Inspection and film crews need a six-rotor camera drone for roofs, building sites and short films. They fly their own aircraft most working days and pay for the repairs, so a hard landing must damage only parts that they can replace. One person takes it from a van and makes it ready without tools. The picture must stay steady in gusts, and the pilot must see from below which end is the nose. It flies in dry weather, 0 to 40 °C, from grass and gravel.

It carries the crews' action camera (59 × 41 × 21 mm, 74 g, lens 23 mm across) and runs on packs they already own (22.2 V, 8 Ah, 68 × 157 × 44 mm, 1,050 g).

We expect to sell 300 a year, at a works cost of at most 1,500 euros each. The maker is a light-engineering firm with casting, sheet-metal, machining, printing, moulding, composite and electronics suppliers within reach, and its own assembly hall.

| Need | Target or limit |
|---|---|
| Take-off mass, with camera and pack | at most 4 kg |
| Hover on 80% of the pack | at least 15 min |
| Full thrust | at least 2.5 times the weight |
| Packed size, propellers on | 1,300 × 400 × 500 mm |
| Camera tilt | straight down to 20° up |
| Picture held level | in banks up to 30° |
| Landing gear out of a picture 110° wide | within 15 s |
| Clearance under the camera when landed, at any camera angle | at least 80 mm |
| Slanting landing, sideways force on one side of the landing gear | 37 N |
| Propeller change in the field; arm change at base | 5 min; 1 h |

---

## What the brief asks of the lift

At 4 kg the six rotors hold 39 N. Full thrust must reach 98 N, or 16 N a rotor. I design each arm for 21 N.

Ideal hover power is T^1.5/√(2ρA). With 343 mm propellers the discs total 0.554 m², which gives 213 W. At an assumed 45% overall efficiency that is 473 W, or 21 A. The usable 6.4 Ah then lasts 18 minutes.

## Choices that set the layout

| Question | Options | Decision |
|---|---|---|
| Propeller | 254, 343 or 406 mm | 254 mm raises hover power by 35%, so 4 kg hovers for only 13 min. 406 mm leaves 14 mm between tips on this frame. 343 mm leaves 77 mm. |
| Packing | fixed arms, six folding, four folding | Fixed arms need about 1,183 × 790 mm, even with the propellers turned lengthwise. The two side arms already lie along the packed length, so folding them adds two joints for nothing. Four fold. |
| Landing gear | fixed or retracting | With the camera tilted 46° down, fixed skids would lie 31° from the lens axis, inside the picture's 55°. They retract. |
| Leg drive | servo and link, or screw and nut | A slanting landing puts 11 N m on the pivot, and a servo would have to hold it. A screw lets the nut lock the leg. |
| Camera mount | two or three axes | The aircraft can turn itself. A third motor costs money and mass, so roll and pitch only. |
| Centre plates | carbon laminate or aluminium | The cost aim favours aluminium, but it weighs roughly 65 g more a plate and would take the aircraft over the mass limit, as the check against the brief shows. Carbon. |

The battery hangs on a tray 80 mm below the bottom plate, on the centreline. The top plate stays free for the flight controller. The compass sits on a mast, about 110 mm above the power board.

## Arms that fold and still carry lift

Rotors stand 420 mm from the centre. Each folding arm pivots at 46 mm, so 21 N makes 21 × 0.374 = 7.9 N m there. Brass bushes carry this into both plates through 4.48 mm spigots. With the plates' middles 21.9 mm apart, each spigot takes 360 N, or 54 MPa over the 1.5 mm inside its chamfer.

The tubes are 16 × 14 mm carbon. At the socket's mouth the stress is 21 × 339 / 166 = 43 MPa. The eight arm and leg tubes weigh 192 g; in aluminium they would weigh 335 g.

The arms fold by 58°. At 60° the folded and fixed motor plates, 41 mm wide, would have their centre lines 40 mm apart and overlap.

A nylon snap clip holds each arm open, so no tool is needed. It should let go at about 3 N m, seven times the motor's peak torque.

## Rotors

| Drive | Needed | Available |
|---|---|---|
| Rotor, full thrust | 0.39 N m at 7,000 rpm (estimate) | 0.30 rated, 0.42 peak |
| Retract screw | about 0.01 N m (estimate) | 0.03 rated |
| Gimbal, camera 1.5 mm off balance | 0.002 N m | 0.04 rated |

Full thrust is therefore for bursts. Each motor runs on two 684 bearings, and a clip under the lower one carries the thrust. The cap has six vents over the coils. Each arm has its own 20 A controller under the motor and a 30 A fuse on the power board.

## Legs that lock without loading the screw

A gear motor turns an M3 screw with 0.5 mm lead, 10 mm above the leg's pivot. The nut travels 18 mm: 36 turns, or 10.8 s at 200 rpm. It swings the leg through 70°. The last 4 mm of its travel, with the leg already down, take it over a lug on the trunnion.

A 37 N side load acts at the ground, 308 mm below the pivot. The lug then presses the nut upward with 11,400 / 11 = 1,040 N. Grooves in both housing halves take this over 2 × 2.1 × 6.35 mm, inside the nut's chamfers, at 39 MPa. An inward load goes through a horn to a ledge. Neither path runs through the screw's thread.

## Keeping the picture steady

Both gimbal axes use the same direct-drive motor design. The pitch motor and camera sit 8.5 mm to the right, which puts their centre of mass on the roll axis. Without that shift, about 0.17 kg would load the roll motor with 14 N mm all the time, 35% of its rating.

The gimbal rests on four rubber balls in compression, so a torn ball does not drop it at once.

## Pieces and processes at 300 a year

| Pieces | Material | Process and what it asks |
|---|---|---|
| Centre plates | carbon laminate | routed; bush holes reamed |
| Motor, guard, roof, deck and damper plates | phenolic laminate | routed; flat, with rounded inside corners |
| Motor mounts, clips, propellers, retract housings | PA6-GF30 | injection moulded; draft. Six mounts an aircraft repay a mould |
| Tube clamps, trunnions, gimbal links | aluminium 6061-T6 | milled |
| Fold sockets, motor bases and caps, posts, tees, mast ends | aluminium 6061-T6 | turned; milled or tapped where needed |
| Bushes, barrel nuts, thrust collars | brass C360 | from bright bar |
| Motor yokes; shafts | free-cutting steel; stainless steel 420 | turned; hardened and ground |
| Battery tray, lamp bracket | aluminium 5052-H32 | laser cut; one bend in the bracket |
| Skid tubes | aluminium 6061-T6 | sawn |
| Foam pads and blocks | foam | die-cut |

Carbon tubes, bearings, motor windings and magnets, speed controllers, gear motors, radio and flight electronics are bought.

The two front mounts are moulded in red and carry green lamps. The other four are black with red lamps.

## Leads past the folds

Supply, throttle and lamp leads run inside the arm tubes. At a fold, both supply leads pass the bush on the inside, so folding slackens them. The power board's accessory outlets use a different plug series for each voltage, so a lead cannot go onto a higher one.

## Building and repairing it

Motors are built first, then complete arm units. The bottom plate receives clips, clamps, sockets, bushes, legs and power board. The arms go in and are levelled in a jig, and the top plate closes the frame. Tray, gimbal, camera and battery follow; propellers go on last.

A propeller comes off with two screws. The side arms' clamp screws are reached through the top plate; on the right, the taped-down video transmitter must come off first. A folding arm is slower: the transmitter and 28 screws must come off to lift the top plate. A spare folding arm must come with the socket already bonded on, as the hour leaves no time for epoxy to harden.

## Check against the brief

| Target | Verdict |
|---|---|
| Mass, 4 kg | To be tested. The pieces add up to about 3.76 kg and the leads to some 0.15 more: 3.76 + 0.15 = 3.91 kg. Aluminium centre plates would miss the limit: 3.91 + 2 × 0.065 = 4.04 kg. The carbon ones leave some 90 g for the arm locks, the retracts' covers and the parts on the circuit boards, which the sum leaves out. The finished aircraft must be weighed. |
| Hover, 15 min | To be tested; 18 min calculated at 4 kg |
| Thrust, 2.5 × weight | To be tested; 6 × 21 / 39 = 3.2 calculated |
| Packed size | Met: 1,183 × 314 × 431 mm, within 1,300 × 400 × 500 mm |
| Camera tilt | Met only with the aircraft level: 90° down, 30° up. With the nose raised, or more than 10° down, the camera falls short. The pitch travel must grow at both ends, by angles still to be worked out. |
| Level in 30° banks | Met for travel, 40° each way; steadiness in gusts to be tested |
| Landing gear out of picture | To be tested. 10.8 s calculated; raised skids stay at least 63° off the lens axis in level flight, but only about 55° with the camera 20° up in a 30° bank. That is just the picture's half-width, so a skid end can show in a corner: the skids must become shorter in front, by a length to be settled before release. |
| Clearance, 80 mm | Met: 97 mm at the worst camera angle |
| 37 N on one skid | To be tested; 39 MPa calculated in the nut's grooves |
| Hard landing damages only replaceable parts | To be tested; each leg unit comes off with four screws |
| Propeller and arm change | To be tested |
| Ready without tools | Open. Refitting the camera takes a key for two screws: they must become thumb screws, unless the crews agree to leave it in its cradle. The arm locks are still to be drawn. |
| Nose seen from below | To be tested |
| Dry weather, 0 to 40 °C | To be tested |
| Works cost | Not costed. Two gimbal axes and moulded mounts serve it; carbon centre plates add to it, and arm locks will too. All pieces and the assembly must be priced against the 1,500 euros before release. |

Of these weak spots I accept the second and the last; the others stay open:

- About 8 N sideways at a motor opens a folding arm. There is no second lock. In flight this could drop the aircraft on someone, so the need for arms that surely stay open is missed, and before release each folding arm must get a positive lock, worked by hand. Its place between the plates, the load it must take and what keeps it from shaking loose have still to be worked out.
- Round tubes can twist in their clamps, so an arm change needs the levelling jig.
- The front arm ends enter the picture from about 22° above a level lens axis. Wide shots must tilt down or be cropped. At 20° up the arm ends stand only about 2° above the lens axis, so the crews must be asked whether such shots are of use; if not, the gimbal must move.
- Motor bearings have only shields, and the retracts are unsealed against grit. For grass and gravel that isn't shown to be enough: covers for the retracts' openings and sealed bearings must be worked out, then tried in grit.
- The battery has no cut-off, since that would stop the rotors in flight. An alarm and the flight controller's low-voltage landing stand guard.

The model that follows has no arm locks.

design.py (build123d, millimetres) builds the pieces and their assembly, and ends with product, the parts list, where each made piece names the folder of its shop programs. Its other words: bodies: what moves as one, the first standing still; joins: how the copies of a body hold; joints: a tree, each at 0 in the pose drawn; stops: copies that meet at the end of a range; couples: gears, screws, belts and cables; followers: pushed along until they touch; cables: drawn only; order: each copy with the way it comes from, and how far; show: about six seconds of the product at work; pushed: stays until it is moved on; bends: pressed aside as the other moves; yearly: how many are made in a year; spec: the ratings, loads, sizes and flows of such a product; drives: what moves each axis; tools: tool points with their payload; balances: it walks, flies, swims or balances. Part 1 of 3:

FILE: design.py
"""Hexacopter camera drone: 840 mm folding frame, electric retracts, two-axis gimbal. The nose is +y."""
from math import cos, radians, sin, sqrt, tan
from types import SimpleNamespace as Sizes

from build123d import *


# ---------------------------------------------------------------- general
DRAFT = 1
EDGE = 0.3                                      # lead-in chamfer
PRESS, BOND = 0.03, 0.03                        # interference of a press fit, play of a bonded seat
PITCH = {2.5: 0.45, 3: 0.5}
CLEAR = {2.2: 2.4, 2.5: 2.7, 3: 3.2}
PILOT = 1.7                                     # for the 2.2 tapping screws
INSERT_D, INSERT_L = 3.5, 4                     # the hole that the insert asks for; its 3.9 knurl melts into the wall
TUBE_D, TUBE_BORE = 16, 14
PLATE_T, THIN_T, BOARD_CORNER = 2, 1.5, 3
PAD = (24, 20, 4)

# ---------------------------------------------------------------- centre (heights from the plane of the arms)
ROTOR_R = 420
ARM_ANGLES = (0, 180, 240, 300, 120, 60)        # two fixed arms, the rear pair, the red front pair
BLADE_ANGLES = (-80, -3, -52, -112, 20, 100)
FOLD_SENSE = (-1, 1, 1, -1)                     # toward the fixed arms
FOLD_R, FOLD_ANGLE = 46, 58
GAP = 20
CENTRE_T, DAMPED_T = 1.9, 2.5
DECK, BELLY = GAP / 2 + CENTRE_T, -GAP / 2 - CENTRE_T
PLATE_R, PLATE_CORNER = 102, 2                  # from the centre to the twelve flats
JAW_NOTCH, CLIP_EAR = (13, -8, 2.5), (5.5, 35)  # room for an arm clip's jaws to open, and the ear that takes its screws
WINDOW = ((55, -7), (71, -14), (71, 14), (55, 7))
WELL_R, WIRE_HOLE = 29, 14
GROMMET = (11, 18, 1.5)                         # bore, flange and its thickness
FIXED_ROOT = 34
CLAMP_AT, CLAMP_W, CLAMP_T = (41, 96), 38, 7
CLAMP_SCREW, CLAMP_FIXING = 10.8, 16
CLAMP_GAP, CLAMP_SINK = 0.4, 2.8
BUSH_D, BUSH_TAP = 6.35, 7
SPIGOT_HOLE, SPIGOT_L = 4.5, CENTRE_T - 0.1     # reamed, with 0.02 of play
SOCKET_START, SOCKET_END, SOCKET_NOSE = 10, 35, 5.5                 # from the pivot
SOCKET_D, SOCKET_H, SOCKET_FORK = 20.637, GAP - 0.15, 12            # 13/16 inch bar
SOCKET_BORE, SOCKET_EYE = TUBE_D + 0.1, BUSH_D + 0.03
CLIP_AT, PARK_AT = 55, 61                       # from the pivot
FLIGHT = Sizes(width=24, jaw=1.9, waist=1.3, seat=15.9, mouth=14.9, lip=6)          # lets go at 3 N m, seven times the motor's peak torque
PARK = Sizes(width=16, jaw=1.45, waist=None, seat=TUBE_D, mouth=15.2, lip=5.5)
CLIP_BRACE, CLIP_HOLES = 6.5, (12.2, 20.5)      # behind the tube's axis
CLIP_POST = 6.4
CLIP_PIN = [(0, GAP / 2), (INSERT_D / 2, GAP / 2), (INSERT_D / 2, GAP / 2 - INSERT_L), (INSERT_D / 2 - 0.1, 0), (0, 0)]

# ---------------------------------------------------------------- arm tip (from the rotor axis, x outward)
MOUNT_H, MOUNT_FLOOR = 5, 1.6
MOUNT_RIM = ((29, 10), (22, 20), (-22, 20), (-27, 10))
MOUNT_ROOM = ((26.5, 9), (20.5, 17.5), (-20.5, 17.5), (-22.5, 10))
MOUNT_BOLTS, MOUNT_BOSS = (40, 34), 7.2
MOUNT_LAND, LAND_GAP = 6.8, 0.05                # lands on the bosses: they meet just after the sleeve grips, so that the plate's bolts can't overbend the rings
MOUNT_PORT = (22.5, 6, 16)                      # wire window in the floor: place, length, width
SLEEVE, SLEEVE_H, SLEEVE_GAP = (-58, -24), 10.5, 0.2
SLEEVE_RIBS, RIB_W, RIB_REACH = (-55, -46.5, -38, -29.5), (5, 1.8), 9.8
TUBE_END, WIRE_WAY = -26, 13
EARS, EAR_Y, EAR_D, EAR_H = (-32, -52), 12.5, 6.4, 6.5
TIP_PLATE, TIP_CORNER = (47, 41), 3.5
MOTOR_Z, MOTOR_CLOCK = MOUNT_H + PLATE_T, 45
FOAM, FOAM_GAP = (32, 22, 9), 8                 # the guard squeezes it through the speed controller
ESC, ESC_X = (66, 24, 10), -21
ESC_Z = -MOUNT_H - FOAM_GAP - ESC[2]
GUARD_Z = ESC_Z - THIN_T
GUARD_SLEEVE = 4
GUARD_WINDOW = (-9, 18, 24)                     # place, length, width
LAMP_X, LENS_R, LENS_RUN, LENS_WALL = 12, 6, 8, 1.2
LENS_NOTCH = (2.2, 2)                           # for the lamp's lead
LAMP_BOARD, LAMP_CORNER = (14, 6, 0.8), 1

# ---------------------------------------------------------------- motors (heights from the mounting face)
BEARING_BORE, BEARING_D, BEARING_W, RACE_D = 4, 9, 4, 5.6
BALL_TRACK, BALL_R = 6.6, 0.75
BEARING_SEAT, BEARING_WAIST, SHAFT_D = BEARING_D + BOND, 8, BEARING_BORE - 0.01
GROOVE_D, GROOVE_W, CLIP_T = 3.2, 0.7, 0.6
SLOTS, POLES, AIR_GAP = 12, 14, 0.4
LIFT = Sizes(bell=42, bore=38.6, yoke=(3.8, 19.5), cap=(18, 23), crown=3, neck=(21, 25), stator=35, tooth=2.8, back=1.6, stack=(5.5, 15.5), coil=1.7,
             tube=12, top=17, base=35, foot=3.5, holes=(25, 19), screw=3, shaft=(-2, 29), notches=(45, 135, 225, 315), notch=(10.5, 9))
TILT = Sizes(bell=28, bore=25.6, yoke=(3, 17.5), cap=(16.2, 19), crown=0.6, neck=None, stator=22, tooth=1.8, back=1, stack=(4.3, 14.3), coil=1.3,
             tube=11, top=15.5, base=27.5, foot=2.5, holes=(19, 16), screw=2.5, shaft=(-12.5, 19), notches=(45,), notch=(8, 5))
VENTS, VENT_R, VENT_SPAN, VENT_W = 6, 14.2, 22, 5
FLAT_AT, FLAT_L, SET_SCREW_AT = 1.6, 6, -9.5    # gimbal shaft; the cradle slides 1.5 each way on the flat to trim the balance

# ---------------------------------------------------------------- propeller, 13.5 x 5.3 inch: 21 N and 0.39 N m at 7000 rpm
HUB_D, HUB_H, HUB_WALL = 26, 12, 2.2
PROP_SCREWS, PROP_SINK = 12, 5
CAMBER, CAMBER_AT = 0.05, 0.4                   # camber and its place, as shares of the chord
BLADE_WALL, BLADE_BEVEL, BLADE_LAND = 0.9, 0.7, 0.5                 # the thinnest wall that fills is bevelled to a land on the mould's parting
BLADE = ((11, 12.5, 17, 4.5, 7.6), (19, 17, 21, 4.1, 8.3), (30, 23, 22, 3.5, 8.8), (44, 30.5, 19.5, 3, 9), (60, 33.5, 17, 2.7, 9),
         (80, 32.5, 14, 2.4, 9), (104, 29, 11.5, 2.1, 9), (128, 24.5, 9.5, 1.8, 8.9), (149, 19.5, 8.2, 1.5, 8.8), (163, 14, 7.5, 1.4, 8.6),
         (171.5, 7, 7.2, 1.3, 8.3))             # radius, chord, twist, thickness, height of the leading edge

# ---------------------------------------------------------------- legs and retracts (from the leg's pivot, x outward)
PIVOT_X, PIVOT_Z = 71, -29
SPLAY, LEG_L, LEG_OFFSET = 12, 305, 4
LEG_SWING, SCREW_H, LEAD = 70, 10, 0.5
NUT_X, LOCK_X = SCREW_H * tan(radians(LEG_SWING / 2)), 11           # the nut swings the leg between -NUT_X and NUT_X, and locks it down at LOCK_X
NUT_D, NUT_L, PIN_D = 6.35, 16.4, 4
WASHER_D, WASHER_BORE, WASHER_T = 9, 4.3, 0.2   # keeps the trunnion against the case with 12 N
WASHER_GAP, PIN_GRIP = 0.7, 20.2
NUT_BAR = (27, 6.35, 3.175)
CASE_TOP, CASE_HALF, CASE_ROOM, CASE_WALL = BELLY - PIVOT_Z, 10, 5.8, 1.6
CASE_BOX, CASE_STEP, CASE_END = (-18.2, 13.5, -7), (24, 2.8), 49
CASE_SCREWS, CASE_SINK = ((-15.4, 13.8), (-15.4, 2.8), (16, 6)), 2.8
CASE_FLANGE, CASE_BOLTS = (-12, 18, 18, 3), ((-7, 14), (13, 14))    # from, to, reach, thickness
CASE_RIBS, CASE_RIB_H = (-3, 16.8), 5
CASE_CORE, CASE_CORE_DEPTH = (19, 22, 5, 8.4), 9                    # cored from above, beside the collar
CASE_BOSS, LEDGE_X = -13, -9.5                  # the wall that carries the screw's tip, and the ledge that stops the horn
SHUT_OFF, MOUTH_FLARE = 4, 0.5                  # lean of the edges of the leg's and the leads' openings, and what it adds a side at the split
GEARMOTOR, GEARMOTOR_X = (24, 10, 12), 23.4     # N20
MOTOR_TAIL, MOTOR_TAGS = (4.5, 1), (4.2, 2)     # its rear boss (across, long) and solder tags (off the axis, long)
SCREW_TIP, JOURNAL_D, JOURNAL_L = -15, 2.3, 2.5                     # thinner than the nut's core
COLLAR_X, COLLAR_D, COLLAR_L, COLLAR_PLAY = 18.5, 6.35, 3, 0.1
TRUNNION_T, TRUNNION_HUB, TRUNNION_NECK = 11, 11, 15.5
FORK_L, FORK_SLIT, FORK_FLOOR = 13.5, 4, 4
FORK_PLAY, LOCK_PLAY = 0.3, 0.03
LOCK_LUG, HORN = (13, 4.2), (-13, -3.2)
LEG_TOP, PLUG_L, PLUG_D, LEG_SCREW = 17, 26, 13.75, 22
TEE_D, TEE_H, TEE_NOSE, TEE_WAIST, TEE_FLOOR = 21, 22, 7.5, 11, 9
SKID_D, SKID_WALL, SKID_L = 9.525, 1.2, 304     # 3/8 inch tube
TEE_SCREW, TEE_SLIT, TEE_SPOT = 17.5, 0.8, 10.1
TEE_BAND, TEE_NECK = 14.5, 20                   # where the collar begins, and the diameter under it
TEE_SOCKET, TEE_BORE = TUBE_D + 0.2, 9.55       # 0.376 inch reamer
BALL_D, BALL_SEAT, BALL_MOUTH = 18, 4, 7
ARM_Z = BALL_D / 2 + LEG_L * cos(radians(SPLAY)) + LEG_OFFSET * sin(radians(SPLAY)) - PIVOT_Z

# ---------------------------------------------------------------- cage, mast, tray and electronics
POST_D, POST_COLLAR, POST_END, POST_TAP = 5, 6.35, 4, 8
CAGE, CAGE_H, ROOF = 45, 42, 54
DAMPER_D, DAMPER_H, DAMPER_NECK, DAMPER_LIP = 12, 8, 6.5, 9
FC_DECK, FC_DAMPERS = (37, 46), 26
MAST_Y, MAST_D, MAST_L = -84, 4, 68
FOOT_D, FOOT_T, FOOT_BOSS, FOOT_H, FOOT_SCREWS = 20, 3.5, 7, 12, 14
HEAD_D, HEAD_T, HEAD_BOSS, HEAD_H, MAST_SEAT = 27, 2, 6.2, 11, 8
PUCK_D, PUCK_H = 44, 7
TRAY, TRAY_T, TRAY_DROP = (88, 166), 1.9, 80
TRAY_POSTS = [(x, y) for x in (-38, 38) for y in (-76, -22, 22, 76)]
TRAY_Z = BELLY - TRAY_DROP
TRAY_WINDOWS = ((0, 62, 30, 24), (0, 0, 40, 30), (0, -42, 24, 12), (0, 40, 24, 10))
BATTERY, BATTERY_PADS = (68, 157, 44), (44, 100)
STRAP_W, STRAP_T = 20, 1
POWER_BOARD, POWER_HOLES, POWER_DROP = (60, 76, 1.6), (50, 50), 12
POWER_Z = BELLY - POWER_DROP
POWER_RING, POWER_PAIR, POWER_INLET = 15.5, 2.5, (7, -32)           # an XT30 socket for each arm
FUSE_RING = 22.5                                # holders for mini blade fuses
LAMP_RING, POWER_OUTLET, WIRE_HOLES = 9, (24.2, 13), (4.4, 1.8)     # the outlets open sideways at the edges
BRACKET_W, BRACKET_T, BRACKET_BEND, BRACKET_FOOT, BRACKET_TAB = 22, 1.21, 57, 14, 15
BRACKET_Y, BRACKET_HOLES = -102.5, (12, 9)
POWER_UNIT_AT, VIDEO_AT, RETRACT_UNIT_AT = (-60, 0), (82, 3), (60, -47)
PLUG_AT, PLUG_LEAN, ALARM_AT, COUPLER_AT = (-61, -105, -29), 15, (23, -100, -154), (-70, -30, -112)

# ---------------------------------------------------------------- gimbal (from where its axes cross)
GIMBAL_Z, GIMBAL_DROP = -188, 35
LOWER_Z = TRAY_Z - TRAY_T - GIMBAL_DROP - DAMPED_T
UPPER_Z = LOWER_Z + DAMPED_T + DAMPER_H
GIMBAL_PLATE, GIMBAL_POSTS, GIMBAL_DAMPERS = (74, 67), (24, 52), (60, 52)
GIMBAL_BOARD, GIMBAL_BOARD_Y, GIMBAL_BOARD_HOLES, GIMBAL_BOARD_DROP = (48, 40, 1.6), -70, (40, 32), 8
GIMBAL_PLUGS = dict(power=(-18, 0), sensor=(-19.5, -7.5), radio=(17.5, 0), roll=(10, 15.5), pitch=(-10, 15.5))      # all open sideways at the edges
BALANCE_X = 8.5                                 # pitch motor and camera sit this far to the right, so that their centre of mass lies on the roll axis without trimming
ROLL_FACE, COLUMN_T, COLUMN_W, COLUMN_HEAD, COLUMN_SCREWS = -45, 6, 10, 17, 10
COLUMN_H, COLUMN_Y, COLUMN_TAP = UPPER_Z - GIMBAL_Z, ROLL_FACE + COLUMN_T / 2, 6
FLANGE_D, FLANGE_T, FLANGE_BORE = 30, 3.5, 8
PITCH_FACE, BAR_H, BAR_T = -31, 12, 6
BAR_Y = ROLL_FACE - SET_SCREW_AT
CAMERA, CAMERA_X = (59, 21, 41), -14
POCKET_H, POCKET_LEAD, LEAD_FROM = CAMERA[2] + 0.4, 0.5, CAMERA_X + 6
LENS_AT, LENS_D = (2, 6), 23
CRADLE_WALL, CRADLE_RIM, CRADLE_END, CRADLE_TOP = 2.5, -2, 21, 22.5
CRADLE_HUB, CRADLE_HUB_X, LUG_Z, LUG_D = 11, -24.3, 25, 6.4
RING_T, CAMERA_PAD, PAD_GAP = 2.5, (28, 34, 1.5), 1                 # the pad is squeezed by a third


# ================================================================ sketches and cuts used throughout
def outline(points, plane=Plane.XY, corner=0):
    area = sum(a[0] * b[1] - b[0] * a[1] for a, b in zip(points, [*points[1:], points[0]]))
    with BuildSketch(plane) as s:
        Polygon(*(points if area > 0 else points[::-1]), align=None)
        if corner:
            fillet(s.vertices(), corner)
    return s.sketch


def oblong(x0, x1, y0, y1, plane=Plane.XY, corner=0):
    return outline([(x0, y0), (x1, y0), (x1, y1), (x0, y1)], plane, corner)


def panel(length, width, corner=0, plane=Plane.XY):
    return oblong(-length / 2, length / 2, -width / 2, width / 2, plane, corner)


def discs(places, d, plane=Plane.XY):
    with BuildSketch(plane) as s:
        with Locations(*places):
            Circle(d / 2)
    return s.sketch


def level(z):
    return Plane.XY.offset(z)


def across(x):
    """The plane square to x at that place; its own axes are y and z."""
    return Plane.YZ.offset(x)


def facing(y):
    """The plane at y that looks aft; its own axes are x and z."""
    return Plane.XZ.offset(-y)


def both_sides(half):
    return [*half, *[(x, -y) for x, y in reversed(half)]]


def corners(length, width, x=0, y=0):
    return [(x + i * length / 2, y + j * width / 2) for i in (-1, 1) for j in (-1, 1)]


def polar(r, angle):
    return r * cos(radians(angle)), r * sin(radians(angle))


def turned(profile, mode=Mode.ADD):
    revolve(outline(profile, Plane.XZ), Axis.Z, mode=mode)


def pierce(sketch, reach=60):
    extrude(sketch, amount=reach, both=True, mode=Mode.SUBTRACT)


def drilled(d, depth, mouth, way, thread=None):
    """A blind hole that ends in the drill's point; thread: (diameter, depth)."""
    plane, point = Plane(mouth, z_dir=way), d / 2 / tan(radians(59))
    wall = [(thread[0] / 2, 0), (thread[0] / 2, thread[1]), (d / 2, thread[1])] if thread else [(d / 2, 0)]
    section = Plane(plane.origin, x_dir=plane.x_dir, z_dir=-plane.y_dir)
    revolve(outline([(0, 0), *wall, (d / 2, depth), (0, depth + point)], section), Axis(mouth, way), mode=Mode.SUBTRACT)


def tapped(d, depth, mouth, way):
    drilled(d - PITCH[d], depth + 1.5, mouth, way, (d, depth))


def tube(d, bore, length):
    with BuildPart() as p:
        with BuildSketch():
            Circle(d / 2)
            Circle(bore / 2, mode=Mode.SUBTRACT)
        extrude(amount=length)
    return p.part


# ================================================================ places that both the plates and the assembly use
CENTRE = Pos(0, 0, ARM_Z)
FLIP = Rot(180, 0, 0)
ARMS = [Rot(0, 0, a) for a in ARM_ANGLES]
TIPS = [arm * Pos(ROTOR_R, 0, 0) for arm in ARMS]
FOLDS = [arm * Pos(FOLD_R, 0, 0) for arm in ARMS[2:]]
CLAMPS = [arm * Pos(x, 0, 0) for arm in ARMS[:2] for x in CLAMP_AT]
CLIPS = [*[fold * Pos(CLIP_AT, 0, 0) * Rot(180 * (s > 0), 0, 0) for fold, s in zip(FOLDS, FOLD_SENSE)],
         *[fold * Rot(0, 0, s * FOLD_ANGLE) * Pos(PARK_AT, 0, 0) * Rot(180 * (s < 0), 0, 0) for fold, s in zip(FOLDS, FOLD_SENSE)]]
PIVOTS = [arm * Pos(PIVOT_X, 0, PIVOT_Z) for arm in ARMS[:2]]


def spot(place, x=0, y=0):
    at = (place * Pos(x, y, 0)).position
    return at.X, at.Y


CLAMP_SCREWS, CLAMP_FIXINGS = ([(0, -y), (0, y)] for y in (CLAMP_SCREW, CLAMP_FIXING))
CLAMP_HOLES = [spot(c, *at) for c in CLAMPS for at in CLAMP_FIXINGS]
KEY_HOLES = [spot(c, *at) for c in CLAMPS for at in CLAMP_SCREWS]      # a key reaches the clamp screws through the top plate
INSERT_HOLES = [spot(c, 0, y) for c in CLIPS for y in CLIP_HOLES]
BUSH_HOLES = [spot(f) for f in FOLDS]
FRAME_HOLES = CLAMP_HOLES + INSERT_HOLES
RETRACT_HOLES = [spot(p, x, s * y) for p in PIVOTS for x, y in CASE_BOLTS for s in (-1, 1)]
BAR_X = (CASE_BOLTS[0][0] + CASE_BOLTS[1][0]) / 2
BAR_HOLES = [(x - BAR_X, 0) for x, _ in CASE_BOLTS]
BAR_PLACES = [spot(p, BAR_X, s * CASE_BOLTS[0][1]) for p in PIVOTS for s in (-1, 1)]
BRACKET_BOLTS = [(s * BRACKET_HOLES[0] / 2, BRACKET_Y + BRACKET_HOLES[1]) for s in (-1, 1)]
FOOT_HOLES = [(s * FOOT_SCREWS / 2, MAST_Y) for s in (-1, 1)]
COLUMN_HOLES = [(s * COLUMN_SCREWS / 2, COLUMN_Y) for s in (-1, 1)]
BOARD_HOLES = corners(*GIMBAL_BOARD_HOLES, 0, GIMBAL_BOARD_Y)
EAR_HOLES = [(x, s * EAR_Y) for x in EARS for s in (-1, 1)]
PROP_HOLES = [(s * PROP_SCREWS / 2, 0) for s in (-1, 1)]
INLET_HOLES = [(s * POWER_INLET[0], POWER_INLET[1]) for s in (1, -1)]                       # plus, minus
SUPPLY_HOLES = [spot(arm, POWER_RING, s * POWER_PAIR) for arm in ARMS for s in (1, -1)]
LUGS = [(LENS_AT[0], s * LUG_Z) for s in (-1, 1)]


def motor_holes(m, clock=0):
    return [polar(m.holes[k % 2] / 2, clock + 90 * k) for k in range(4)]


# ================================================================ plates
def centre_outline():
    (depth, mouth, back), (reach, length) = JAW_NOTCH, CLIP_EAR
    with BuildSketch() as s:
        RegularPolygon(PLATE_R, 12, major_radius=False, rotation=15)
        for clip in CLIPS[:4]:
            add(outline([spot(clip, x, y) for x, y in ((-depth, 0), (reach, 0), (reach, length), (-depth, length))]))
            add(outline([spot(clip, x, y) for x, y in ((-depth, mouth), (depth, mouth), (depth, back), (-depth, back))]), mode=Mode.SUBTRACT)
        Rectangle(3 * PLATE_R, 2 * PLATE_R, mode=Mode.INTERSECT)
        fillet(s.vertices(), PLATE_CORNER)
        add(discs(BUSH_HOLES, SPIGOT_HOLE), mode=Mode.SUBTRACT)
        with PolarLocations(0, 6, start_angle=30):
            add(outline(WINDOW, corner=3), mode=Mode.SUBTRACT)
    return s.sketch


def make_bottom_plate():
    with BuildPart() as p:
        extrude(centre_outline(), amount=CENTRE_T)
        pierce(outline([polar(WELL_R, 22.5 + 45 * k) for k in range(8)], corner=6))
        pierce(discs(FRAME_HOLES + RETRACT_HOLES + BRACKET_BOLTS, CLEAR[2.5]))
        pierce(discs(TRAY_POSTS + corners(*POWER_HOLES), CLEAR[3]))
    return p.part


def make_top_plate():
    with BuildPart() as p:
        extrude(centre_outline(), amount=CENTRE_T)
        pierce(discs([(0, 0)], WIRE_HOLE))
        pierce(discs(corners(FC_DAMPERS, FC_DAMPERS), DAMPER_NECK))
        pierce(discs(FRAME_HOLES + FOOT_HOLES + KEY_HOLES, CLEAR[2.5]))
        pierce(discs(corners(CAGE, CAGE), CLEAR[3]))
    return p.part


def make_motor_plate():
    with BuildPart() as p:
        extrude(panel(*TIP_PLATE, TIP_CORNER), amount=PLATE_T)
        pierce(discs([(0, 0)], BEARING_D))
        pierce(discs(motor_holes(LIFT, MOTOR_CLOCK), CLEAR[3]))
        pierce(discs(corners(*MOUNT_BOLTS), CLEAR[2.5]))
    return p.part


def make_guard_plate():
    x, length, width = GUARD_WINDOW
    with BuildPart() as p:
        extrude(panel(*TIP_PLATE, TIP_CORNER), amount=THIN_T)
        pierce(oblong(x - length / 2, x + length / 2, -width / 2, width / 2, corner=4))
        pierce(discs(corners(*MOUNT_BOLTS), CLEAR[2.5]))
    return p.part


def make_cage_roof():
    with BuildPart() as p:
        extrude(panel(ROOF, ROOF, 4.5), amount=THIN_T)
        for y in (-13, 0, 13):
            pierce(oblong(-15, 15, y - 3.5, y + 3.5, corner=3))
        pierce(discs(corners(CAGE, CAGE), CLEAR[3]))
    return p.part


def make_controller_deck():
    with BuildPart() as p:
        extrude(panel(*FC_DECK, 5), amount=DAMPED_T)
        pierce(discs(corners(FC_DAMPERS, FC_DAMPERS), DAMPER_NECK))
    return p.part


def damper_outline(tail_end):
    with BuildSketch() as s:
        Rectangle(*GIMBAL_PLATE)
        add(oblong(-GIMBAL_BOARD[0] / 2, GIMBAL_BOARD[0] / 2, tail_end, 0))
        fillet(s.vertices(), 4)
        add(panel(36, 26, 6), mode=Mode.SUBTRACT)
        add(discs(corners(*GIMBAL_DAMPERS), DAMPER_NECK), mode=Mode.SUBTRACT)
    return s.sketch


def make_lower_damper_plate():
    with BuildPart() as p:
        extrude(damper_outline(GIMBAL_BOARD_Y - GIMBAL_BOARD[1] / 2), amount=DAMPED_T)
        pierce(oblong(-12, 12, COLUMN_Y - 6, COLUMN_Y + 6, corner=3))
        pierce(discs(corners(*GIMBAL_POSTS) + BOARD_HOLES, CLEAR[3]))
    return p.part


def make_upper_damper_plate():
    with BuildPart() as p:
        extrude(damper_outline(ROLL_FACE - 2), amount=DAMPED_T)
        pierce(discs(corners(*GIMBAL_POSTS), POST_D + 4))
        pierce(discs(COLUMN_HOLES, CLEAR[2.5]))
    return p.part


# ================================================================ arm roots
def clamp_half(sunk):
    """Two inner screws squeeze the tube; the two outer threads take the plate's screws."""
    with BuildPart() as p:
        extrude(oblong(-CLAMP_W / 2, CLAMP_W / 2, CLAMP_GAP / 2, GAP / 2, across(-CLAMP_T / 2)), amount=CLAMP_T)
        pierce(discs([(0, 0)], TUBE_D, Plane.YZ))
        pierce(discs(CLAMP_FIXINGS, 2.5))
        pierce(discs(CLAMP_SCREWS, CLEAR[2.5] if sunk else 2.5))
        if sunk:
            pierce(discs(CLAMP_SCREWS, 4.8, level(GAP / 2)), CLAMP_SINK)
    return p.part


def make_upper_clamp():
    return clamp_half(sunk=True)


def make_lower_clamp():
    return clamp_half(sunk=False)


def make_fold_socket():
    """The tube runs along z from the pivot. The cheeks pass the lift to the bush, the flats run between the plates, and the wires pass between the cheeks."""
    r = SOCKET_BORE / 2
    with BuildPart() as p:
        turned([(0, -SOCKET_NOSE), (SOCKET_D / 2, -SOCKET_NOSE), (SOCKET_D / 2, SOCKET_END), (r + EDGE, SOCKET_END), (r, SOCKET_END - EDGE),
                (r, SOCKET_START), (0, SOCKET_START)])
        extrude(panel(SOCKET_H, 2 * SOCKET_D), amount=SOCKET_END, both=True, mode=Mode.INTERSECT)
        extrude(panel(SOCKET_FORK, 2 * SOCKET_D, plane=level(SOCKET_START)), amount=-SOCKET_START - SOCKET_NOSE, mode=Mode.SUBTRACT)
        pierce(discs([(0, 0)], SOCKET_EYE, Plane.YZ))
    return p.part


SPIGOT_R = SPIGOT_HOLE / 2 - 0.01
BUSH_END = [(SPIGOT_R - EDGE, GAP / 2 + SPIGOT_L), (SPIGOT_R, GAP / 2 + SPIGOT_L - EDGE), (SPIGOT_R, GAP / 2),
            (BUSH_D / 2 - 0.15, GAP / 2), (BUSH_D / 2, GAP / 2 - 0.15)]


def make_pivot_bush():
    """A spigot in each plate takes the arm's moment in shear; the screws only draw the plates onto the shoulders."""
    end = BUSH_END[0][1]
    with BuildPart() as p:
        turned(both_sides([(0, end), *BUSH_END]))
        for way in (-1, 1):
            tapped(3, BUSH_TAP, (0, 0, way * end), (0, 0, -way))
    return p.part


def snap_clip(c):
    """Two sprung jaws with flared lips, open toward -x, on a web and two hollow posts that stand between the plates."""
    r = c.seat / 2
    jaw, barb = r + c.jaw, sqrt(r ** 2 - (c.mouth / 2) ** 2)
    with BuildSketch() as jaws:
        Circle(jaw)
        add(outline(both_sides([(0, jaw), (-barb, jaw - 0.05), (-c.lip, jaw - 0.25)])))
        if c.waist:                             # flat backs thin the jaws from the root out, so that they bend evenly
            Rectangle(2 * GAP, c.seat + 2 * c.waist, mode=Mode.INTERSECT)
        add(oblong(CLIP_BRACE, CLIP_BRACE + c.jaw, -GAP / 2, GAP / 2))
        add(oblong(0, CLIP_BRACE + 0.5, -r - 0.3, r + 0.3))
        Circle(r, mode=Mode.SUBTRACT)
        add(outline(both_sides([(-barb, c.mouth / 2), (-c.lip, r + 0.2), (-c.lip, GAP), (-GAP, GAP)])), mode=Mode.SUBTRACT)
    with BuildSketch() as web:
        add(oblong(r - 1, CLIP_HOLES[1], -GAP / 2, GAP / 2))
        Circle(jaw - 0.5, mode=Mode.SUBTRACT)
    with BuildPart() as p:
        extrude(jaws.sketch, amount=c.width / 2, taper=DRAFT / 2)
        mirror(about=Plane.XY)
        extrude(web.sketch, amount=c.jaw / 2, both=True)
        extrude(discs([(x, 0) for x in CLIP_HOLES], CLIP_POST, Plane.XZ), amount=GAP / 2, both=True)
        for x in CLIP_HOLES:
            for way in (-1, 1):
                revolve(outline([(x + u, way * v) for u, v in CLIP_PIN]), Axis((x, 0, 0), (0, 1, 0)), mode=Mode.SUBTRACT)
    return p.part


def make_arm_clip():
    """Holds an arm open. Its jaws squeeze the tube, and open into notches of the plates."""
    return snap_clip(FLIGHT)


def make_park_clip():
    """Holds an arm folded."""
    return snap_clip(PARK)


def make_fixed_tube():
    return tube(TUBE_D, TUBE_BORE, ROTOR_R + TUBE_END - FIXED_ROOT)


def make_folding_tube():
    return tube(TUBE_D, TUBE_BORE, ROTOR_R + TUBE_END - FOLD_R - SOCKET_START)


# ================================================================ arm tips
def tube_seat():
    """Half section of the tube's seat, with its stop and the wire way behind it."""
    return outline([(SLEEVE[0] - 20, 0), (SLEEVE[0] - 20, TUBE_D / 2), (TUBE_END, TUBE_D / 2), (TUBE_END, WIRE_WAY / 2),
                    (MOUNT_ROOM[-1][0] + 2, WIRE_WAY / 2), (MOUNT_ROOM[-1][0] + 2, 0)])


def mount_room():
    with BuildSketch() as s:
        add(outline(both_sides(MOUNT_ROOM)))
        add(discs(corners(*MOUNT_BOLTS), MOUNT_BOSS), mode=Mode.SUBTRACT)
    return s.sketch


def mount_half(floor):
    """Half of the motor mount: a ring under the motor plate, and a sleeve that squeezes the tube as the screws close the split."""
    lean = tan(radians(DRAFT))
    with BuildPart() as p:
        extrude(outline(both_sides(MOUNT_RIM), level(SLEEVE_GAP)), amount=MOUNT_H - SLEEVE_GAP, taper=DRAFT)
        loft([oblong(SLEEVE[0] + z * lean, SLEEVE[1] - z * lean, -y, y, level(z))
              for z, y in ((SLEEVE_GAP, 11), (EAR_H - 1, 10.7), (SLEEVE_H, 4.5))], ruled=True)
        for x in SLEEVE_RIBS:
            loft([oblong(x - w / 2, x + w / 2, -y, y, level(z))
                  for w, y, z in zip(RIB_W, (RIB_REACH, RIB_REACH - 1), (EAR_H - 1.5, SLEEVE_H - 0.2))], ruled=True)
        extrude(discs(EAR_HOLES, EAR_D, level(SLEEVE_GAP)), amount=EAR_H - SLEEVE_GAP, taper=DRAFT)
        for s in (-1, 1):
            extrude(oblong(*sorted(EARS), *sorted((s * 9, s * EAR_Y)), level(SLEEVE_GAP)), amount=2, taper=DRAFT)
        if not floor:
            extrude(outline(both_sides(MOUNT_ROOM), Plane((0, 0, MOUNT_H), x_dir=(1, 0, 0), z_dir=(0, 0, -1))),
                    amount=MOUNT_H, taper=DRAFT, mode=Mode.SUBTRACT)
        extrude(discs(corners(*MOUNT_BOLTS), MOUNT_BOSS, level(SLEEVE_GAP)), amount=MOUNT_H - SLEEVE_GAP, taper=DRAFT)
        extrude(discs(corners(*MOUNT_BOLTS), MOUNT_LAND, level(LAND_GAP)), amount=SLEEVE_GAP - LAND_GAP)
        revolve(tube_seat(), Axis.X, mode=Mode.SUBTRACT)
        pierce(discs(corners(*MOUNT_BOLTS), CLEAR[2.5]))
        if floor:
            x, length, width = MOUNT_PORT
            extrude(mount_room(), amount=MOUNT_H - MOUNT_FLOOR, taper=DRAFT, mode=Mode.SUBTRACT)
            pierce(oblong(x - length / 2, x + length / 2, -width / 2, width / 2, corner=2))
            pierce(discs(corners(*MOUNT_BOLTS), INSERT_D, level(MOUNT_H)), INSERT_L)
        pierce(discs(EAR_HOLES, PILOT if floor else CLEAR[2.2]))
    return p.part


def make_upper_mount():
    return mount_half(floor=False)


def make_lower_mount():
    return mount_half(floor=True)


def make_foam_block():
    with BuildPart() as p:
        extrude(panel(*FOAM[:2], 1), amount=FOAM[2])
    return p.part


def make_foam_pad():
    with BuildPart() as p:
        extrude(panel(*PAD[:2], 1), amount=PAD[2])
    return p.part


def make_camera_pad():
    with BuildPart() as p:
        extrude(panel(*CAMERA_PAD[:2], 1), amount=CAMERA_PAD[2])
    return p.part


def capsule(r):
    with BuildSketch() as s:
        SlotCenterToCenter(LENS_RUN, 2 * r, rotation=90)
        split(bisect_by=Plane.YZ)
    return s.sketch


def make_lamp_lens():
    with BuildPart() as p:
        revolve(capsule(LENS_R), Axis((0, 0, 0), (0, -1, 0)), 180)
        revolve(capsule(LENS_R - LENS_WALL), Axis((0, 0, 0), (0, -1, 0)), 180, mode=Mode.SUBTRACT)
        extrude(oblong(-LENS_NOTCH[0] / 2, LENS_NOTCH[0] / 2, 0, LENS_NOTCH[1], Plane.YZ), amount=LENS_R + 1, mode=Mode.SUBTRACT)
    return p.part


def circuit_board(size, corner, holes=None):
    with BuildPart() as p:
        extrude(panel(*size[:2], corner), amount=size[2])
        if holes:
            pierce(discs(corners(*holes), CLEAR[3]))
    return p.part


def make_lamp_board():
    return circuit_board(LAMP_BOARD, LAMP_CORNER)


def make_power_board():
    with BuildPart() as p:
        add(circuit_board(POWER_BOARD, BOARD_CORNER, POWER_HOLES))
        for places, d in zip((INLET_HOLES, SUPPLY_HOLES), WIRE_HOLES):
            pierce(discs(places, d))
    return p.part


def make_gimbal_board():
    return circuit_board(GIMBAL_BOARD, BOARD_CORNER, GIMBAL_BOARD_HOLES)


# ================================================================ motors: LIFT under the propellers, TILT in the gimbal
def plain_profile(d, length, start=0):
    r, end = d / 2, start + length
    return [(0, start), (r - EDGE, start), (r, start + EDGE), (r, end - EDGE), (r - EDGE, end), (0, end)]


def base_profile(m):
    """Foot, stator shoulder and bearing tube, from the mounting face up."""
    r, shoulder = m.tube / 2 - 0.02, m.tube / 2 + 0.7
    return [(m.base / 2, 0), (m.base / 2, m.foot), (shoulder, m.foot), (shoulder, m.stack[0]), (r, m.stack[0]), (r, m.top - EDGE), (r - EDGE, m.top)]


def motor_base(m):
    seat, waist = BEARING_SEAT / 2, BEARING_WAIST / 2
    with BuildPart() as p:
        turned([*base_profile(m), (seat, m.top), (seat, m.top - BEARING_W), (waist, m.top - BEARING_W), (waist, BEARING_W), (seat, BEARING_W), (seat, 0)])
        with BuildSketch():
            for angle in m.notches:
                with Locations(polar(m.notch[0] + 10, angle)):
                    SlotOverall(20, m.notch[1], rotation=angle)
        extrude(amount=m.foot, mode=Mode.SUBTRACT)
        extrude(discs(motor_holes(m), m.screw), amount=m.foot, mode=Mode.SUBTRACT)
    return p.part


def cap_profile(m):
    """From the boss that bears on the upper bearing, over the spigot for the yoke, to the top."""
    r, spigot, (under, top) = m.bell / 2, (m.bore - BOND) / 2, m.cap
    neck = [(m.neck[0] / 2, top), (m.neck[0] / 2, m.neck[1])] if m.neck else []
    return [(RACE_D / 2, m.top), (RACE_D / 2, under), (spigot - EDGE, under), (spigot, under + EDGE), (spigot, m.yoke[1]), (r, m.yoke[1]),
            (r, top - m.crown), (r - m.crown, top), *neck]


CAP_BORE = SHAFT_D - PRESS


def motor_cap(m):
    profile = cap_profile(m)
    with BuildPart() as p:
        turned([*profile, (CAP_BORE / 2, profile[-1][1]), (CAP_BORE / 2, m.top)])
        if m.neck:
            with BuildSketch():
                for k in range(VENTS):
                    SlotArc(Edge.make_circle(VENT_R, start_angle=360 / VENTS * k - VENT_SPAN / 2, end_angle=360 / VENTS * k + VENT_SPAN / 2), VENT_W)
            extrude(amount=m.neck[1], mode=Mode.SUBTRACT)
            pierce(discs(PROP_HOLES, 3))
    return p.part


def motor_yoke(m):
    (low, high), r, bore = m.yoke, m.bell / 2, m.bore / 2
    with BuildPart() as p:
        turned([(bore, low), (r, low), (r, high), (bore + EDGE, high), (bore, high - EDGE)])
    return p.part


def motor_shaft(m):
    with BuildPart() as p:
        turned(plain_profile(SHAFT_D, m.shaft[1] - m.shaft[0], m.shaft[0]))
        turned([(GROOVE_D / 2, -GROOVE_W), (SHAFT_D, -GROOVE_W), (SHAFT_D, 0), (GROOVE_D / 2, 0)], Mode.SUBTRACT)
        if m is TILT:
            extrude(oblong(-SHAFT_D, SHAFT_D, FLAT_AT, SHAFT_D, level(m.shaft[0])), amount=FLAT_L, mode=Mode.SUBTRACT)
    return p.part


def stator(m):
    """Laminated core with its twelve coils."""
    r, hub, (low, high) = m.stator / 2, m.tube / 2 + m.back, m.stack
    with BuildPart() as p:
        with BuildSketch(level(low)):
            Circle(r)
            Circle(r - 1, mode=Mode.SUBTRACT)
            with PolarLocations(r, SLOTS, start_angle=180 / SLOTS):
                Rectangle(4, 1.4, mode=Mode.SUBTRACT)
            with PolarLocations((r + hub - 1) / 2, SLOTS):
                Rectangle(r - hub, m.tooth)
            Circle(hub)
            Circle(m.tube / 2, mode=Mode.SUBTRACT)
        extrude(amount=high - low)
        with BuildSketch(level(low - m.coil)):
            with PolarLocations(0, SLOTS):
                add(outline(both_sides([(x, 0.22 * x) for x in (r - 1.4, hub + 0.8)])))
        extrude(amount=high - low + 2 * m.coil)
    return p.part


def magnet_ring(m):
    bore, low = m.stator / 2 + AIR_GAP, m.stack[0] - 0.5
    with BuildPart() as p:
        with BuildSketch(level(low)):
            Circle(m.bore / 2 - 0.03)
            Circle(bore, mode=Mode.SUBTRACT)
            with PolarLocations(bore, POLES):
                Rectangle(2, 1, mode=Mode.SUBTRACT)
        extrude(amount=m.cap[0] - low)
    return p.part


def make_motor_base():
    return motor_base(LIFT)


def make_motor_cap():
    return motor_cap(LIFT)


def make_motor_yoke():
    return motor_yoke(LIFT)


def make_motor_shaft():
    return motor_shaft(LIFT)


def make_gimbal_motor_base():
    return motor_base(TILT)


def make_gimbal_motor_cap():
    return motor_cap(TILT)


def make_gimbal_motor_yoke():
    return motor_yoke(TILT)


def make_gimbal_motor_shaft():
    return motor_shaft(TILT)


# ================================================================ propellers; hand 1 turns anticlockwise from above
def mean_line(row, hand, s):
    """The point (y, z) of a section's camber line, at the share s of the chord from the leading edge."""
    _, chord, twist, _, nose = row
    width, drop = polar(chord, twist)
    arch = 1 - ((s - CAMBER_AT) / (CAMBER_AT if s < CAMBER_AT else 1 - CAMBER_AT)) ** 2
    return hand * (0.45 - s) * width, nose - s * drop + CAMBER * chord * arch


def blade_section(row, hand):
    """A cambered aerofoil with a rounded nose and a bevelled tail."""
    chord, thick = row[1], row[3]
    nose = [(s, BLADE_LAND + (thick - BLADE_LAND) * f) for s, f in ((0, 0), (0.02, 0.42), (0.06, 0.68), (0.16, 0.92), (0.3, 1))]
    tail = [(s, BLADE_WALL + (thick - BLADE_WALL) * f) for s, f in ((0.5, 0.86), (0.7, 0.48), (1 - BLADE_BEVEL / chord, 0))]
    back, face = ([(y, z + way * t / 2) for s, t in (*nose, *tail, (1, BLADE_LAND)) for y, z in [mean_line(row, hand, s)]] for way in (1, -1))
    with BuildSketch(across(row[0])) as s:
        with BuildLine():
            Spline(*back[:-1])
            Polyline(*back[-2:], *face[:-3:-1])
            Spline(*face[-2::-1])
            Line(face[0], back[0])
        make_face()
    return s.sketch


def blade(hand):
    with BuildPart() as p:
        loft([blade_section(row, hand) for row in BLADE])
    return p.part


def propeller(hand):
    r, lean, wing = HUB_D / 2, HUB_H / 2 * tan(radians(DRAFT)), blade(hand)
    with BuildSketch() as pockets:              # the hub is cored from below
        Circle(r - HUB_WALL - 0.3)
        Rectangle(HUB_D, 8.4, mode=Mode.SUBTRACT)
    with BuildPart() as p:
        turned([(0, 0), (r - lean - 0.6, 0), (r - lean, 0.6), (r, HUB_H / 2), (r - lean, HUB_H - 0.8), (r - lean - 0.8, HUB_H), (0, HUB_H)])
        with PolarLocations(0, 2):
            add(wing)
        extrude(pockets.sketch, amount=HUB_H - HUB_WALL, taper=DRAFT, mode=Mode.SUBTRACT)
        pierce(discs([(0, 0)], BEARING_BORE + 0.1))
        pierce(discs(PROP_HOLES, CLEAR[3]))
        pierce(discs(PROP_HOLES, 6, level(HUB_H)), PROP_SINK)
    return p.part


def make_ccw_propeller():
    return propeller(1)


def make_cw_propeller():
    return propeller(-1)


# ================================================================ retracts, drawn with x outward and y up
def retract_rooms(heads):
    """What the core of a housing half forms: (sketch, depth, draft). At the two openings it shuts on the cavity, and leans more."""
    x0, x1, low = CASE_BOX
    top, step = CASE_TOP - CASE_WALL, CASE_STEP[1]
    length, height, width = GEARMOTOR
    wall, under, ledge = COLLAR_X - COLLAR_PLAY - CASE_WALL, SCREW_H - 1.7, 0.05
    inner, outer = CASE_BOSS - MOUTH_FLARE, x1 + MOUTH_FLARE
    room = [(x0 + 2, low + 2), (0, low + 2), (x1, step), (x1, under - 1),
            (x1 + 1, under), (wall, under), (wall, top), (CASE_BOSS, top), (CASE_BOSS, under - 1.5), (LEDGE_X, 1.8), (LEDGE_X, ledge), (x0 + 2, ledge)]
    mouth = [(inner, low - 2), (outer, low - 2), (outer, step + 1), (x1 - 1, step + 2.5), (inner, low + 3)]
    return [(outline(room), CASE_ROOM, DRAFT / 2), (outline(mouth), CASE_ROOM, SHUT_OFF),
            (oblong(GEARMOTOR_X - 0.2, GEARMOTOR_X + length + 0.2, SCREW_H - height / 2 - 0.08, SCREW_H + height / 2 + 0.08), width / 2 + 0.05, DRAFT / 2),
            (oblong(GEARMOTOR_X + length - 1, CASE_END + 2, SCREW_H - MOTOR_TAIL[0] / 2 - 0.4, SCREW_H + MOTOR_TAIL[0] / 2 + 0.4), MOTOR_TAGS[0] + 0.9, SHUT_OFF),
            *[(discs([(0, 0)], WASHER_D + 0.6), TRUNNION_T / 2 + WASHER_GAP, DRAFT / 2)] * heads]


def retract_core():
    with BuildPart() as p:
        extrude(oblong(*CASE_CORE, facing(CASE_TOP), 0.5), amount=CASE_CORE_DEPTH, taper=DRAFT)
    return p.part


def retract_half(heads):
    x0, x1, low = CASE_BOX
    step_x, step = CASE_STEP
    f0, f1, reach, thick = CASE_FLANGE
    over, nose = CASE_TOP + 1, GEARMOTOR[2] / 2 + CASE_WALL
    with BuildPart() as p:
        extrude(outline([(x0, low), (x1, low), (x1, step), (step_x, step), (step_x, over), (x0, over)]), amount=CASE_HALF, taper=DRAFT / 2)
        loft([oblong(step_x - 1, CASE_END - z / 100, step + inset, CASE_TOP - inset, level(z))
              for z, inset in ((0, 0.4), (nose - 1.6, 0.5), (nose - 0.5, 1), (nose, 2))], ruled=True)       # clear of the plate, so that the box takes the leg's prying
        extrude(oblong(f0, f1, CASE_TOP - thick, over, level(CASE_HALF - 1)), amount=reach - CASE_HALF + 1, taper=DRAFT / 2)
        for x in CASE_RIBS:
            loft([oblong(x - w / 2, x + w / 2, CASE_TOP - thick - h, CASE_TOP - 1, level(z))
                  for w, h, z in ((1.7, CASE_RIB_H, CASE_HALF - 0.2), (1.4, 0.2, reach - 1))], ruled=True)
        pierce(oblong(x0 - 1, CASE_END, CASE_TOP, over + 1))
        for room, depth, draft in retract_rooms(heads):
            extrude(room, amount=depth, taper=draft, mode=Mode.SUBTRACT)
        if not heads:
            extrude(discs([(0, 0)], WASHER_D, level(TRUNNION_T / 2)), amount=1)
        for d, start, end in ((JOURNAL_D + 0.2, SCREW_TIP - 0.5, CASE_BOSS + 1), (CLEAR[3] + 0.1, COLLAR_X - 3, COLLAR_X), (4.2, COLLAR_X, GEARMOTOR_X),
                              (COLLAR_D + 0.4, COLLAR_X - COLLAR_PLAY, COLLAR_X + COLLAR_L + COLLAR_PLAY)):     # the collar's walls take the thrust both ways
            extrude(discs([(SCREW_H, 0)], d, across(start)), amount=end - start, mode=Mode.SUBTRACT)
        with BuildSketch(level(CASE_ROOM)):     # guide of the barrel nut; its ends are the stops
            with Locations(((LOCK_X - NUT_X) / 2, SCREW_H)):
                SlotCenterToCenter(LOCK_X + NUT_X, NUT_D + 0.2)
        extrude(amount=NUT_L / 2 + 0.2 - CASE_ROOM, mode=Mode.SUBTRACT)
        add(retract_core(), mode=Mode.SUBTRACT)
        pierce(discs([(0, 0)], PIN_D + 0.05))
        pierce(discs(CASE_BOLTS, CLEAR[2.5], facing(CASE_TOP)), thick + 1)
        extrude(discs(CASE_SCREWS, CLEAR[2.2] if heads else PILOT), amount=CASE_HALF, taper=-DRAFT / 2, mode=Mode.SUBTRACT)
        if heads:
            pierce(discs(CASE_SCREWS, 4.4, level(CASE_HALF)), CASE_SINK)
        else:
            mirror(about=Plane.XY, mode=Mode.REPLACE)
    return p.part


def make_retract_cover():
    return retract_half(heads=True)


def make_retract_case():
    return retract_half(heads=False)


FORK_LEAN = 90 - SPLAY - LEG_SWING / 2


def swung(points, angle):
    return [spot(Rot(0, 0, angle), x, y) for x, y in points]

def trunnion_outline():
    """The leg hangs along -y. With the leg down, the lug's top and the horn's top lie level."""
    half, flank, lock = TRUNNION_HUB / 2, (NUT_D + FORK_PLAY) / 2, SCREW_H - NUT_D / 2 - LOCK_PLAY
    lug = swung([(LOCK_LUG[0], LOCK_LUG[1]), (LOCK_LUG[0], lock), (half, lock)], -SPLAY)
    prong = swung([(FORK_L, 0), (FORK_L, half), (0, half)], FORK_LEAN)
    horn = swung([(-half - 1.5, 0), (HORN[0], 0), (HORN[0] + 0.5, HORN[1])], -SPLAY)
    neck = [(-LEG_OFFSET - half, -5), (-LEG_OFFSET - half, -TRUNNION_NECK), (-LEG_OFFSET + half, -TRUNNION_NECK), (-LEG_OFFSET + half, -8)]
    with BuildSketch() as s:
        add(outline([*lug, *prong, *horn, *neck]))
        fillet([v for v in s.vertices() if any((Vector(v) - Vector(at)).length < 0.01 for at in (horn[0], neck[0], neck[3]))], 2)
        with Locations(polar(SCREW_H + 4.8, FORK_LEAN)):
            SlotCenterToCenter(10, 2 * flank, rotation=FORK_LEAN, mode=Mode.SUBTRACT)
    return s.sketch


def make_trunnion():
    """The nut lifts the leg by the prong. Lowered, the nut runs on over the lug and the horn meets the case's ledge, so that landing loads pass the screw by."""
    with BuildPart() as p:
        extrude(trunnion_outline(), amount=TRUNNION_T / 2, both=True)
        extrude(outline(swung(both_sides([(FORK_FLOOR, 20), (20, 20)]), FORK_LEAN)), amount=FORK_SLIT / 2, both=True, mode=Mode.SUBTRACT)
        extrude(discs([(-LEG_OFFSET, 0)], TUBE_D, facing(-TRUNNION_NECK)), amount=LEG_TOP - TRUNNION_NECK)
        extrude(discs([(-LEG_OFFSET, 0)], PLUG_D, facing(-LEG_TOP)), amount=PLUG_L)
        pierce(discs([(0, 0)], PIN_D))
        pierce(discs([(-LEG_SCREW, 0)], 3, Plane.YZ))
    return p.part


def make_thrust_collar():
    """Screwed up to the end of the lead screw's thread and locked there."""
    with BuildPart() as p:
        turned(plain_profile(COLLAR_D, COLLAR_L))
        pierce(discs([(0, 0)], 3))
    return p.part


def make_nut_bar():
    """Lies on the bottom plate, so that a retract is unscrewed from below."""
    with BuildPart() as p:
        extrude(panel(*NUT_BAR[:2]), amount=NUT_BAR[2])
        pierce(discs(BAR_HOLES, 2.5))
    return p.part


def make_barrel_nut():
    with BuildPart() as p:
        turned(plain_profile(NUT_D, NUT_L, -NUT_L / 2))
        pierce(discs([(0, 0)], 3, Plane.YZ))
    return p.part


PIN_R = (PIN_D - 0.03) / 2
PIN_PROFILE = [(6.35 / 2 - 0.5, 1.2), (6.35 / 2, 0.7), (6.35 / 2, 0), (PIN_R, 0),
               (PIN_R, -2 * CASE_HALF - 2 + EDGE), (PIN_R - EDGE, -2 * CASE_HALF - 2)]
PIN_GROOVE = -PIN_GRIP - GROOVE_W


def make_pivot_pin():
    with BuildPart() as p:
        turned([(0, PIN_PROFILE[0][1]), *PIN_PROFILE, (0, PIN_PROFILE[-1][1])])
        turned([(GROOVE_D / 2, PIN_GROOVE), (PIN_D, PIN_GROOVE), (PIN_D, PIN_GROOVE + GROOVE_W), (GROOVE_D / 2, PIN_GROOVE + GROOVE_W)], Mode.SUBTRACT)
    return p.part


# ================================================================ legs
LEG_TUBE_L = LEG_L - LEG_TOP - TEE_FLOOR
LEG_TUBE_HOLES = ((TEE_SCREW - TEE_FLOOR, CLEAR[2.5]), (LEG_TUBE_L + LEG_TOP - LEG_SCREW, CLEAR[3]))


def make_leg_tube():                            # the carbon tube of the arms, ordered cut and cross-drilled
    with BuildPart() as p:
        add(tube(TUBE_D, TUBE_BORE, LEG_TUBE_L))
        for z, d in LEG_TUBE_HOLES:
            pierce(discs([(0, z)], d, Plane.YZ))
    return p.part


def make_skid_tee():
    """Slit down to the skid's bore, so that the cross screw, tightened before the skid's bond sets, squeezes the leg tube."""
    with BuildPart() as p:
        with BuildSketch(Plane.XZ):
            with BuildLine():
                RadiusArc((0, -TEE_NOSE), (TEE_NOSE, 0), -TEE_NOSE)
                Polyline((TEE_NOSE, 0), (TEE_NECK / 2, TEE_WAIST), (TEE_NECK / 2, TEE_BAND), (TEE_D / 2, TEE_BAND), (TEE_D / 2, TEE_H),
                         (TEE_SOCKET / 2 + EDGE, TEE_H), (TEE_SOCKET / 2, TEE_H - EDGE), (TEE_SOCKET / 2, TEE_FLOOR), (0, TEE_FLOOR), (0, -TEE_NOSE))
            make_face()
        revolve(axis=Axis.Z)
        pierce(discs([(0, 0)], TEE_BORE, Plane.XZ))
        extrude(panel(TEE_SLIT, 2 * TEE_D), amount=TEE_H, mode=Mode.SUBTRACT)
        pierce(discs([(0, TEE_SCREW)], 2.5, Plane.YZ))
        extrude(discs([(0, TEE_SCREW)], CLEAR[2.5], Plane.YZ), amount=TEE_D, mode=Mode.SUBTRACT)
        extrude(discs([(0, TEE_SCREW)], 5, across(TEE_SPOT)), amount=2, mode=Mode.SUBTRACT)
    return p.part


def make_skid():
    return tube(SKID_D, SKID_D - 2 * SKID_WALL, SKID_L)


def make_skid_ball():
    with BuildPart() as p:
        Sphere(BALL_D / 2)
        extrude(discs([(0, 0)], 2 * BALL_D, level(-BALL_D)), amount=BALL_D - BALL_MOUTH, mode=Mode.SUBTRACT)
        extrude(discs([(0, 0)], SKID_D - 0.3, level(-BALL_D)), amount=BALL_D + BALL_SEAT, mode=Mode.SUBTRACT)
    return p.part


# ================================================================ posts, mast, tray
def post_profile(length):
    r, collar = POST_D / 2, POST_COLLAR / 2
    return [(collar, 0), (collar, POST_END), (r, POST_END + 1.2), (r, length - POST_END - 1.2), (collar, length - POST_END), (collar, length)]


def post(profile):
    length = profile[-1][1]
    with BuildPart() as p:
        turned(profile if profile[0][0] == 0 else [(0, 0), *profile, (0, length)])
        tapped(3, POST_TAP, (0, 0, length), (0, 0, -1))
        tapped(3, POST_TAP, (0, 0, 0), (0, 0, 1))
    return p.part


def make_cage_post():
    return post(post_profile(CAGE_H))


def make_gimbal_post():
    return post(post_profile(GIMBAL_DROP))


def make_tray_post():
    return post(plain_profile(POST_D, TRAY_DROP))


FOOT_PROFILE = [(FOOT_D / 2, 0), (FOOT_D / 2, FOOT_T), (FOOT_BOSS / 2, FOOT_T), (FOOT_BOSS / 2, FOOT_H - 0.5), (FOOT_BOSS / 2 - 0.5, FOOT_H)]
HEAD_PROFILE = [(HEAD_D / 2, 0), (HEAD_D / 2, HEAD_T - 1), (HEAD_D / 2 - 1.5, HEAD_T), (HEAD_BOSS / 2 + 1, HEAD_T), (HEAD_BOSS / 2, HEAD_T + 1),
                (HEAD_BOSS / 2, HEAD_H)]


def make_mast_foot():
    with BuildPart() as p:
        turned([(0, 0), *FOOT_PROFILE, (0, FOOT_H)])
        drilled(MAST_D + 0.1, MAST_SEAT, (0, 0, FOOT_H), (0, 0, -1))
        pierce(discs([(x, 0) for x, _ in FOOT_HOLES], 2.5))
    return p.part


def make_mast_head():
    with BuildPart() as p:
        turned([(0, 0), *HEAD_PROFILE, (0, HEAD_H)])
        drilled(MAST_D + 0.1, MAST_SEAT, (0, 0, HEAD_H), (0, 0, -1))
    return p.part


def make_battery_tray():
    slot = BATTERY[0] / 2 + STRAP_T / 2
    with BuildPart() as p:
        extrude(panel(*TRAY, 4), amount=TRAY_T)
        for x, y, length, width in TRAY_WINDOWS:
            pierce(oblong(x - length / 2, x + length / 2, y - width / 2, y + width / 2, corner=4))
        with BuildSketch():
            with Locations((-slot, 0), (slot, 0)):
                SlotCenterToCenter(STRAP_W + 1, 3, rotation=90)
            with Locations(*corners(2 * slot, 98)):
                SlotCenterToCenter(26, 8, rotation=90)
        extrude(amount=TRAY_T, mode=Mode.SUBTRACT)
        pierce(discs(TRAY_POSTS + corners(*GIMBAL_POSTS), CLEAR[3]))
    return p.part


def make_lamp_bracket():
    """The foot lies along +y from the start of the bend; the tab leans aft."""
    t, axis = BRACKET_T, Axis((0, 0, 2 * BRACKET_T), (-1, 0, 0))
    edge = oblong(-BRACKET_W / 2, BRACKET_W / 2, 0, t, Plane.XZ)
    with BuildPart() as p:
        extrude(oblong(-BRACKET_W / 2, BRACKET_W / 2, 0, BRACKET_FOOT), amount=t)
        revolve(edge, axis, BRACKET_BEND)
        extrude(edge.rotate(axis, BRACKET_BEND), amount=BRACKET_TAB)
        pierce(discs([(x, BRACKET_HOLES[1]) for x, _ in BRACKET_BOLTS], CLEAR[2.5]))
    return p.part


# ================================================================ gimbal links: the column about the point where the axes cross, the rest BALANCE_X to its right
def column_outline():
    with BuildSketch() as s:
        Circle(FLANGE_D / 2)
        add(outline([(s * x, z) for s in (1, -1) for x, z in
                     [(COLUMN_W / 2, 0), (COLUMN_W / 2, COLUMN_H - 14), (COLUMN_HEAD / 2, COLUMN_H - 10), (COLUMN_HEAD / 2, COLUMN_H)][::s]]))
        fillet([v for v in s.vertices() if abs(abs(v.X) - COLUMN_W / 2) < 0.01], 6)
    return s.sketch


def make_gimbal_column():
    with BuildPart() as p:
        extrude(facing(ROLL_FACE + COLUMN_T) * column_outline(), amount=COLUMN_T)
        pierce(discs([(0, 0)], FLANGE_BORE, Plane.XZ))
        pierce(discs(motor_holes(TILT), CLEAR[2.5], Plane.XZ))
        extrude(discs(motor_holes(TILT), 5, facing(ROLL_FACE + COLUMN_T)), amount=COLUMN_T - FLANGE_T, mode=Mode.SUBTRACT)
        for x, y in COLUMN_HOLES:
            tapped(2.5, COLUMN_TAP, (x, y, COLUMN_H), (0, 0, -1))
    return p.part


def make_roll_arm():
    back = BAR_Y - BAR_T / 2
    with BuildSketch(across(PITCH_FACE)) as side:
        Circle(FLANGE_D / 2)
        add(oblong(back, 0, -BAR_H / 2, BAR_H / 2))
        fillet([v for v in side.vertices() if back + 1 < v.X < -1], 6)
    with BuildPart() as p:
        extrude(side.sketch, amount=FLANGE_T)
        extrude(oblong(back, back + BAR_T, -BAR_H / 2, BAR_H / 2, across(PITCH_FACE)), amount=BAR_H / 2 - BALANCE_X - PITCH_FACE)
        pierce(discs([(0, 0)], FLANGE_BORE, Plane.YZ))
        pierce(discs(motor_holes(TILT, 90), CLEAR[2.5], Plane.YZ))
        extrude(discs([(-BALANCE_X, 0)], BEARING_BORE, facing(back + BAR_T)), amount=BAR_T, mode=Mode.SUBTRACT)
        extrude(discs([(-BALANCE_X, BAR_Y)], 2.5), amount=BAR_H, mode=Mode.SUBTRACT)
    return p.part


def cradle_outline():
    wall, hub = CAMERA_X - CRADLE_WALL, CRADLE_HUB / 2
    with BuildSketch() as s:
        add(outline(both_sides([(CRADLE_END, CRADLE_TOP), (wall, CRADLE_TOP), (wall, hub + 3), (wall - 5, hub), (CRADLE_HUB_X, hub)])))
        add(discs(LUGS, LUG_D))
        fillet([v for v in s.vertices() if abs(abs(v.Y) - CRADLE_TOP) < 0.01 and abs(v.X - LENS_AT[0]) < LUG_D], 2.5)
        fillet([v for v in s.vertices() if abs(v.X - wall) < 0.01], 2.5)
    return s.sketch
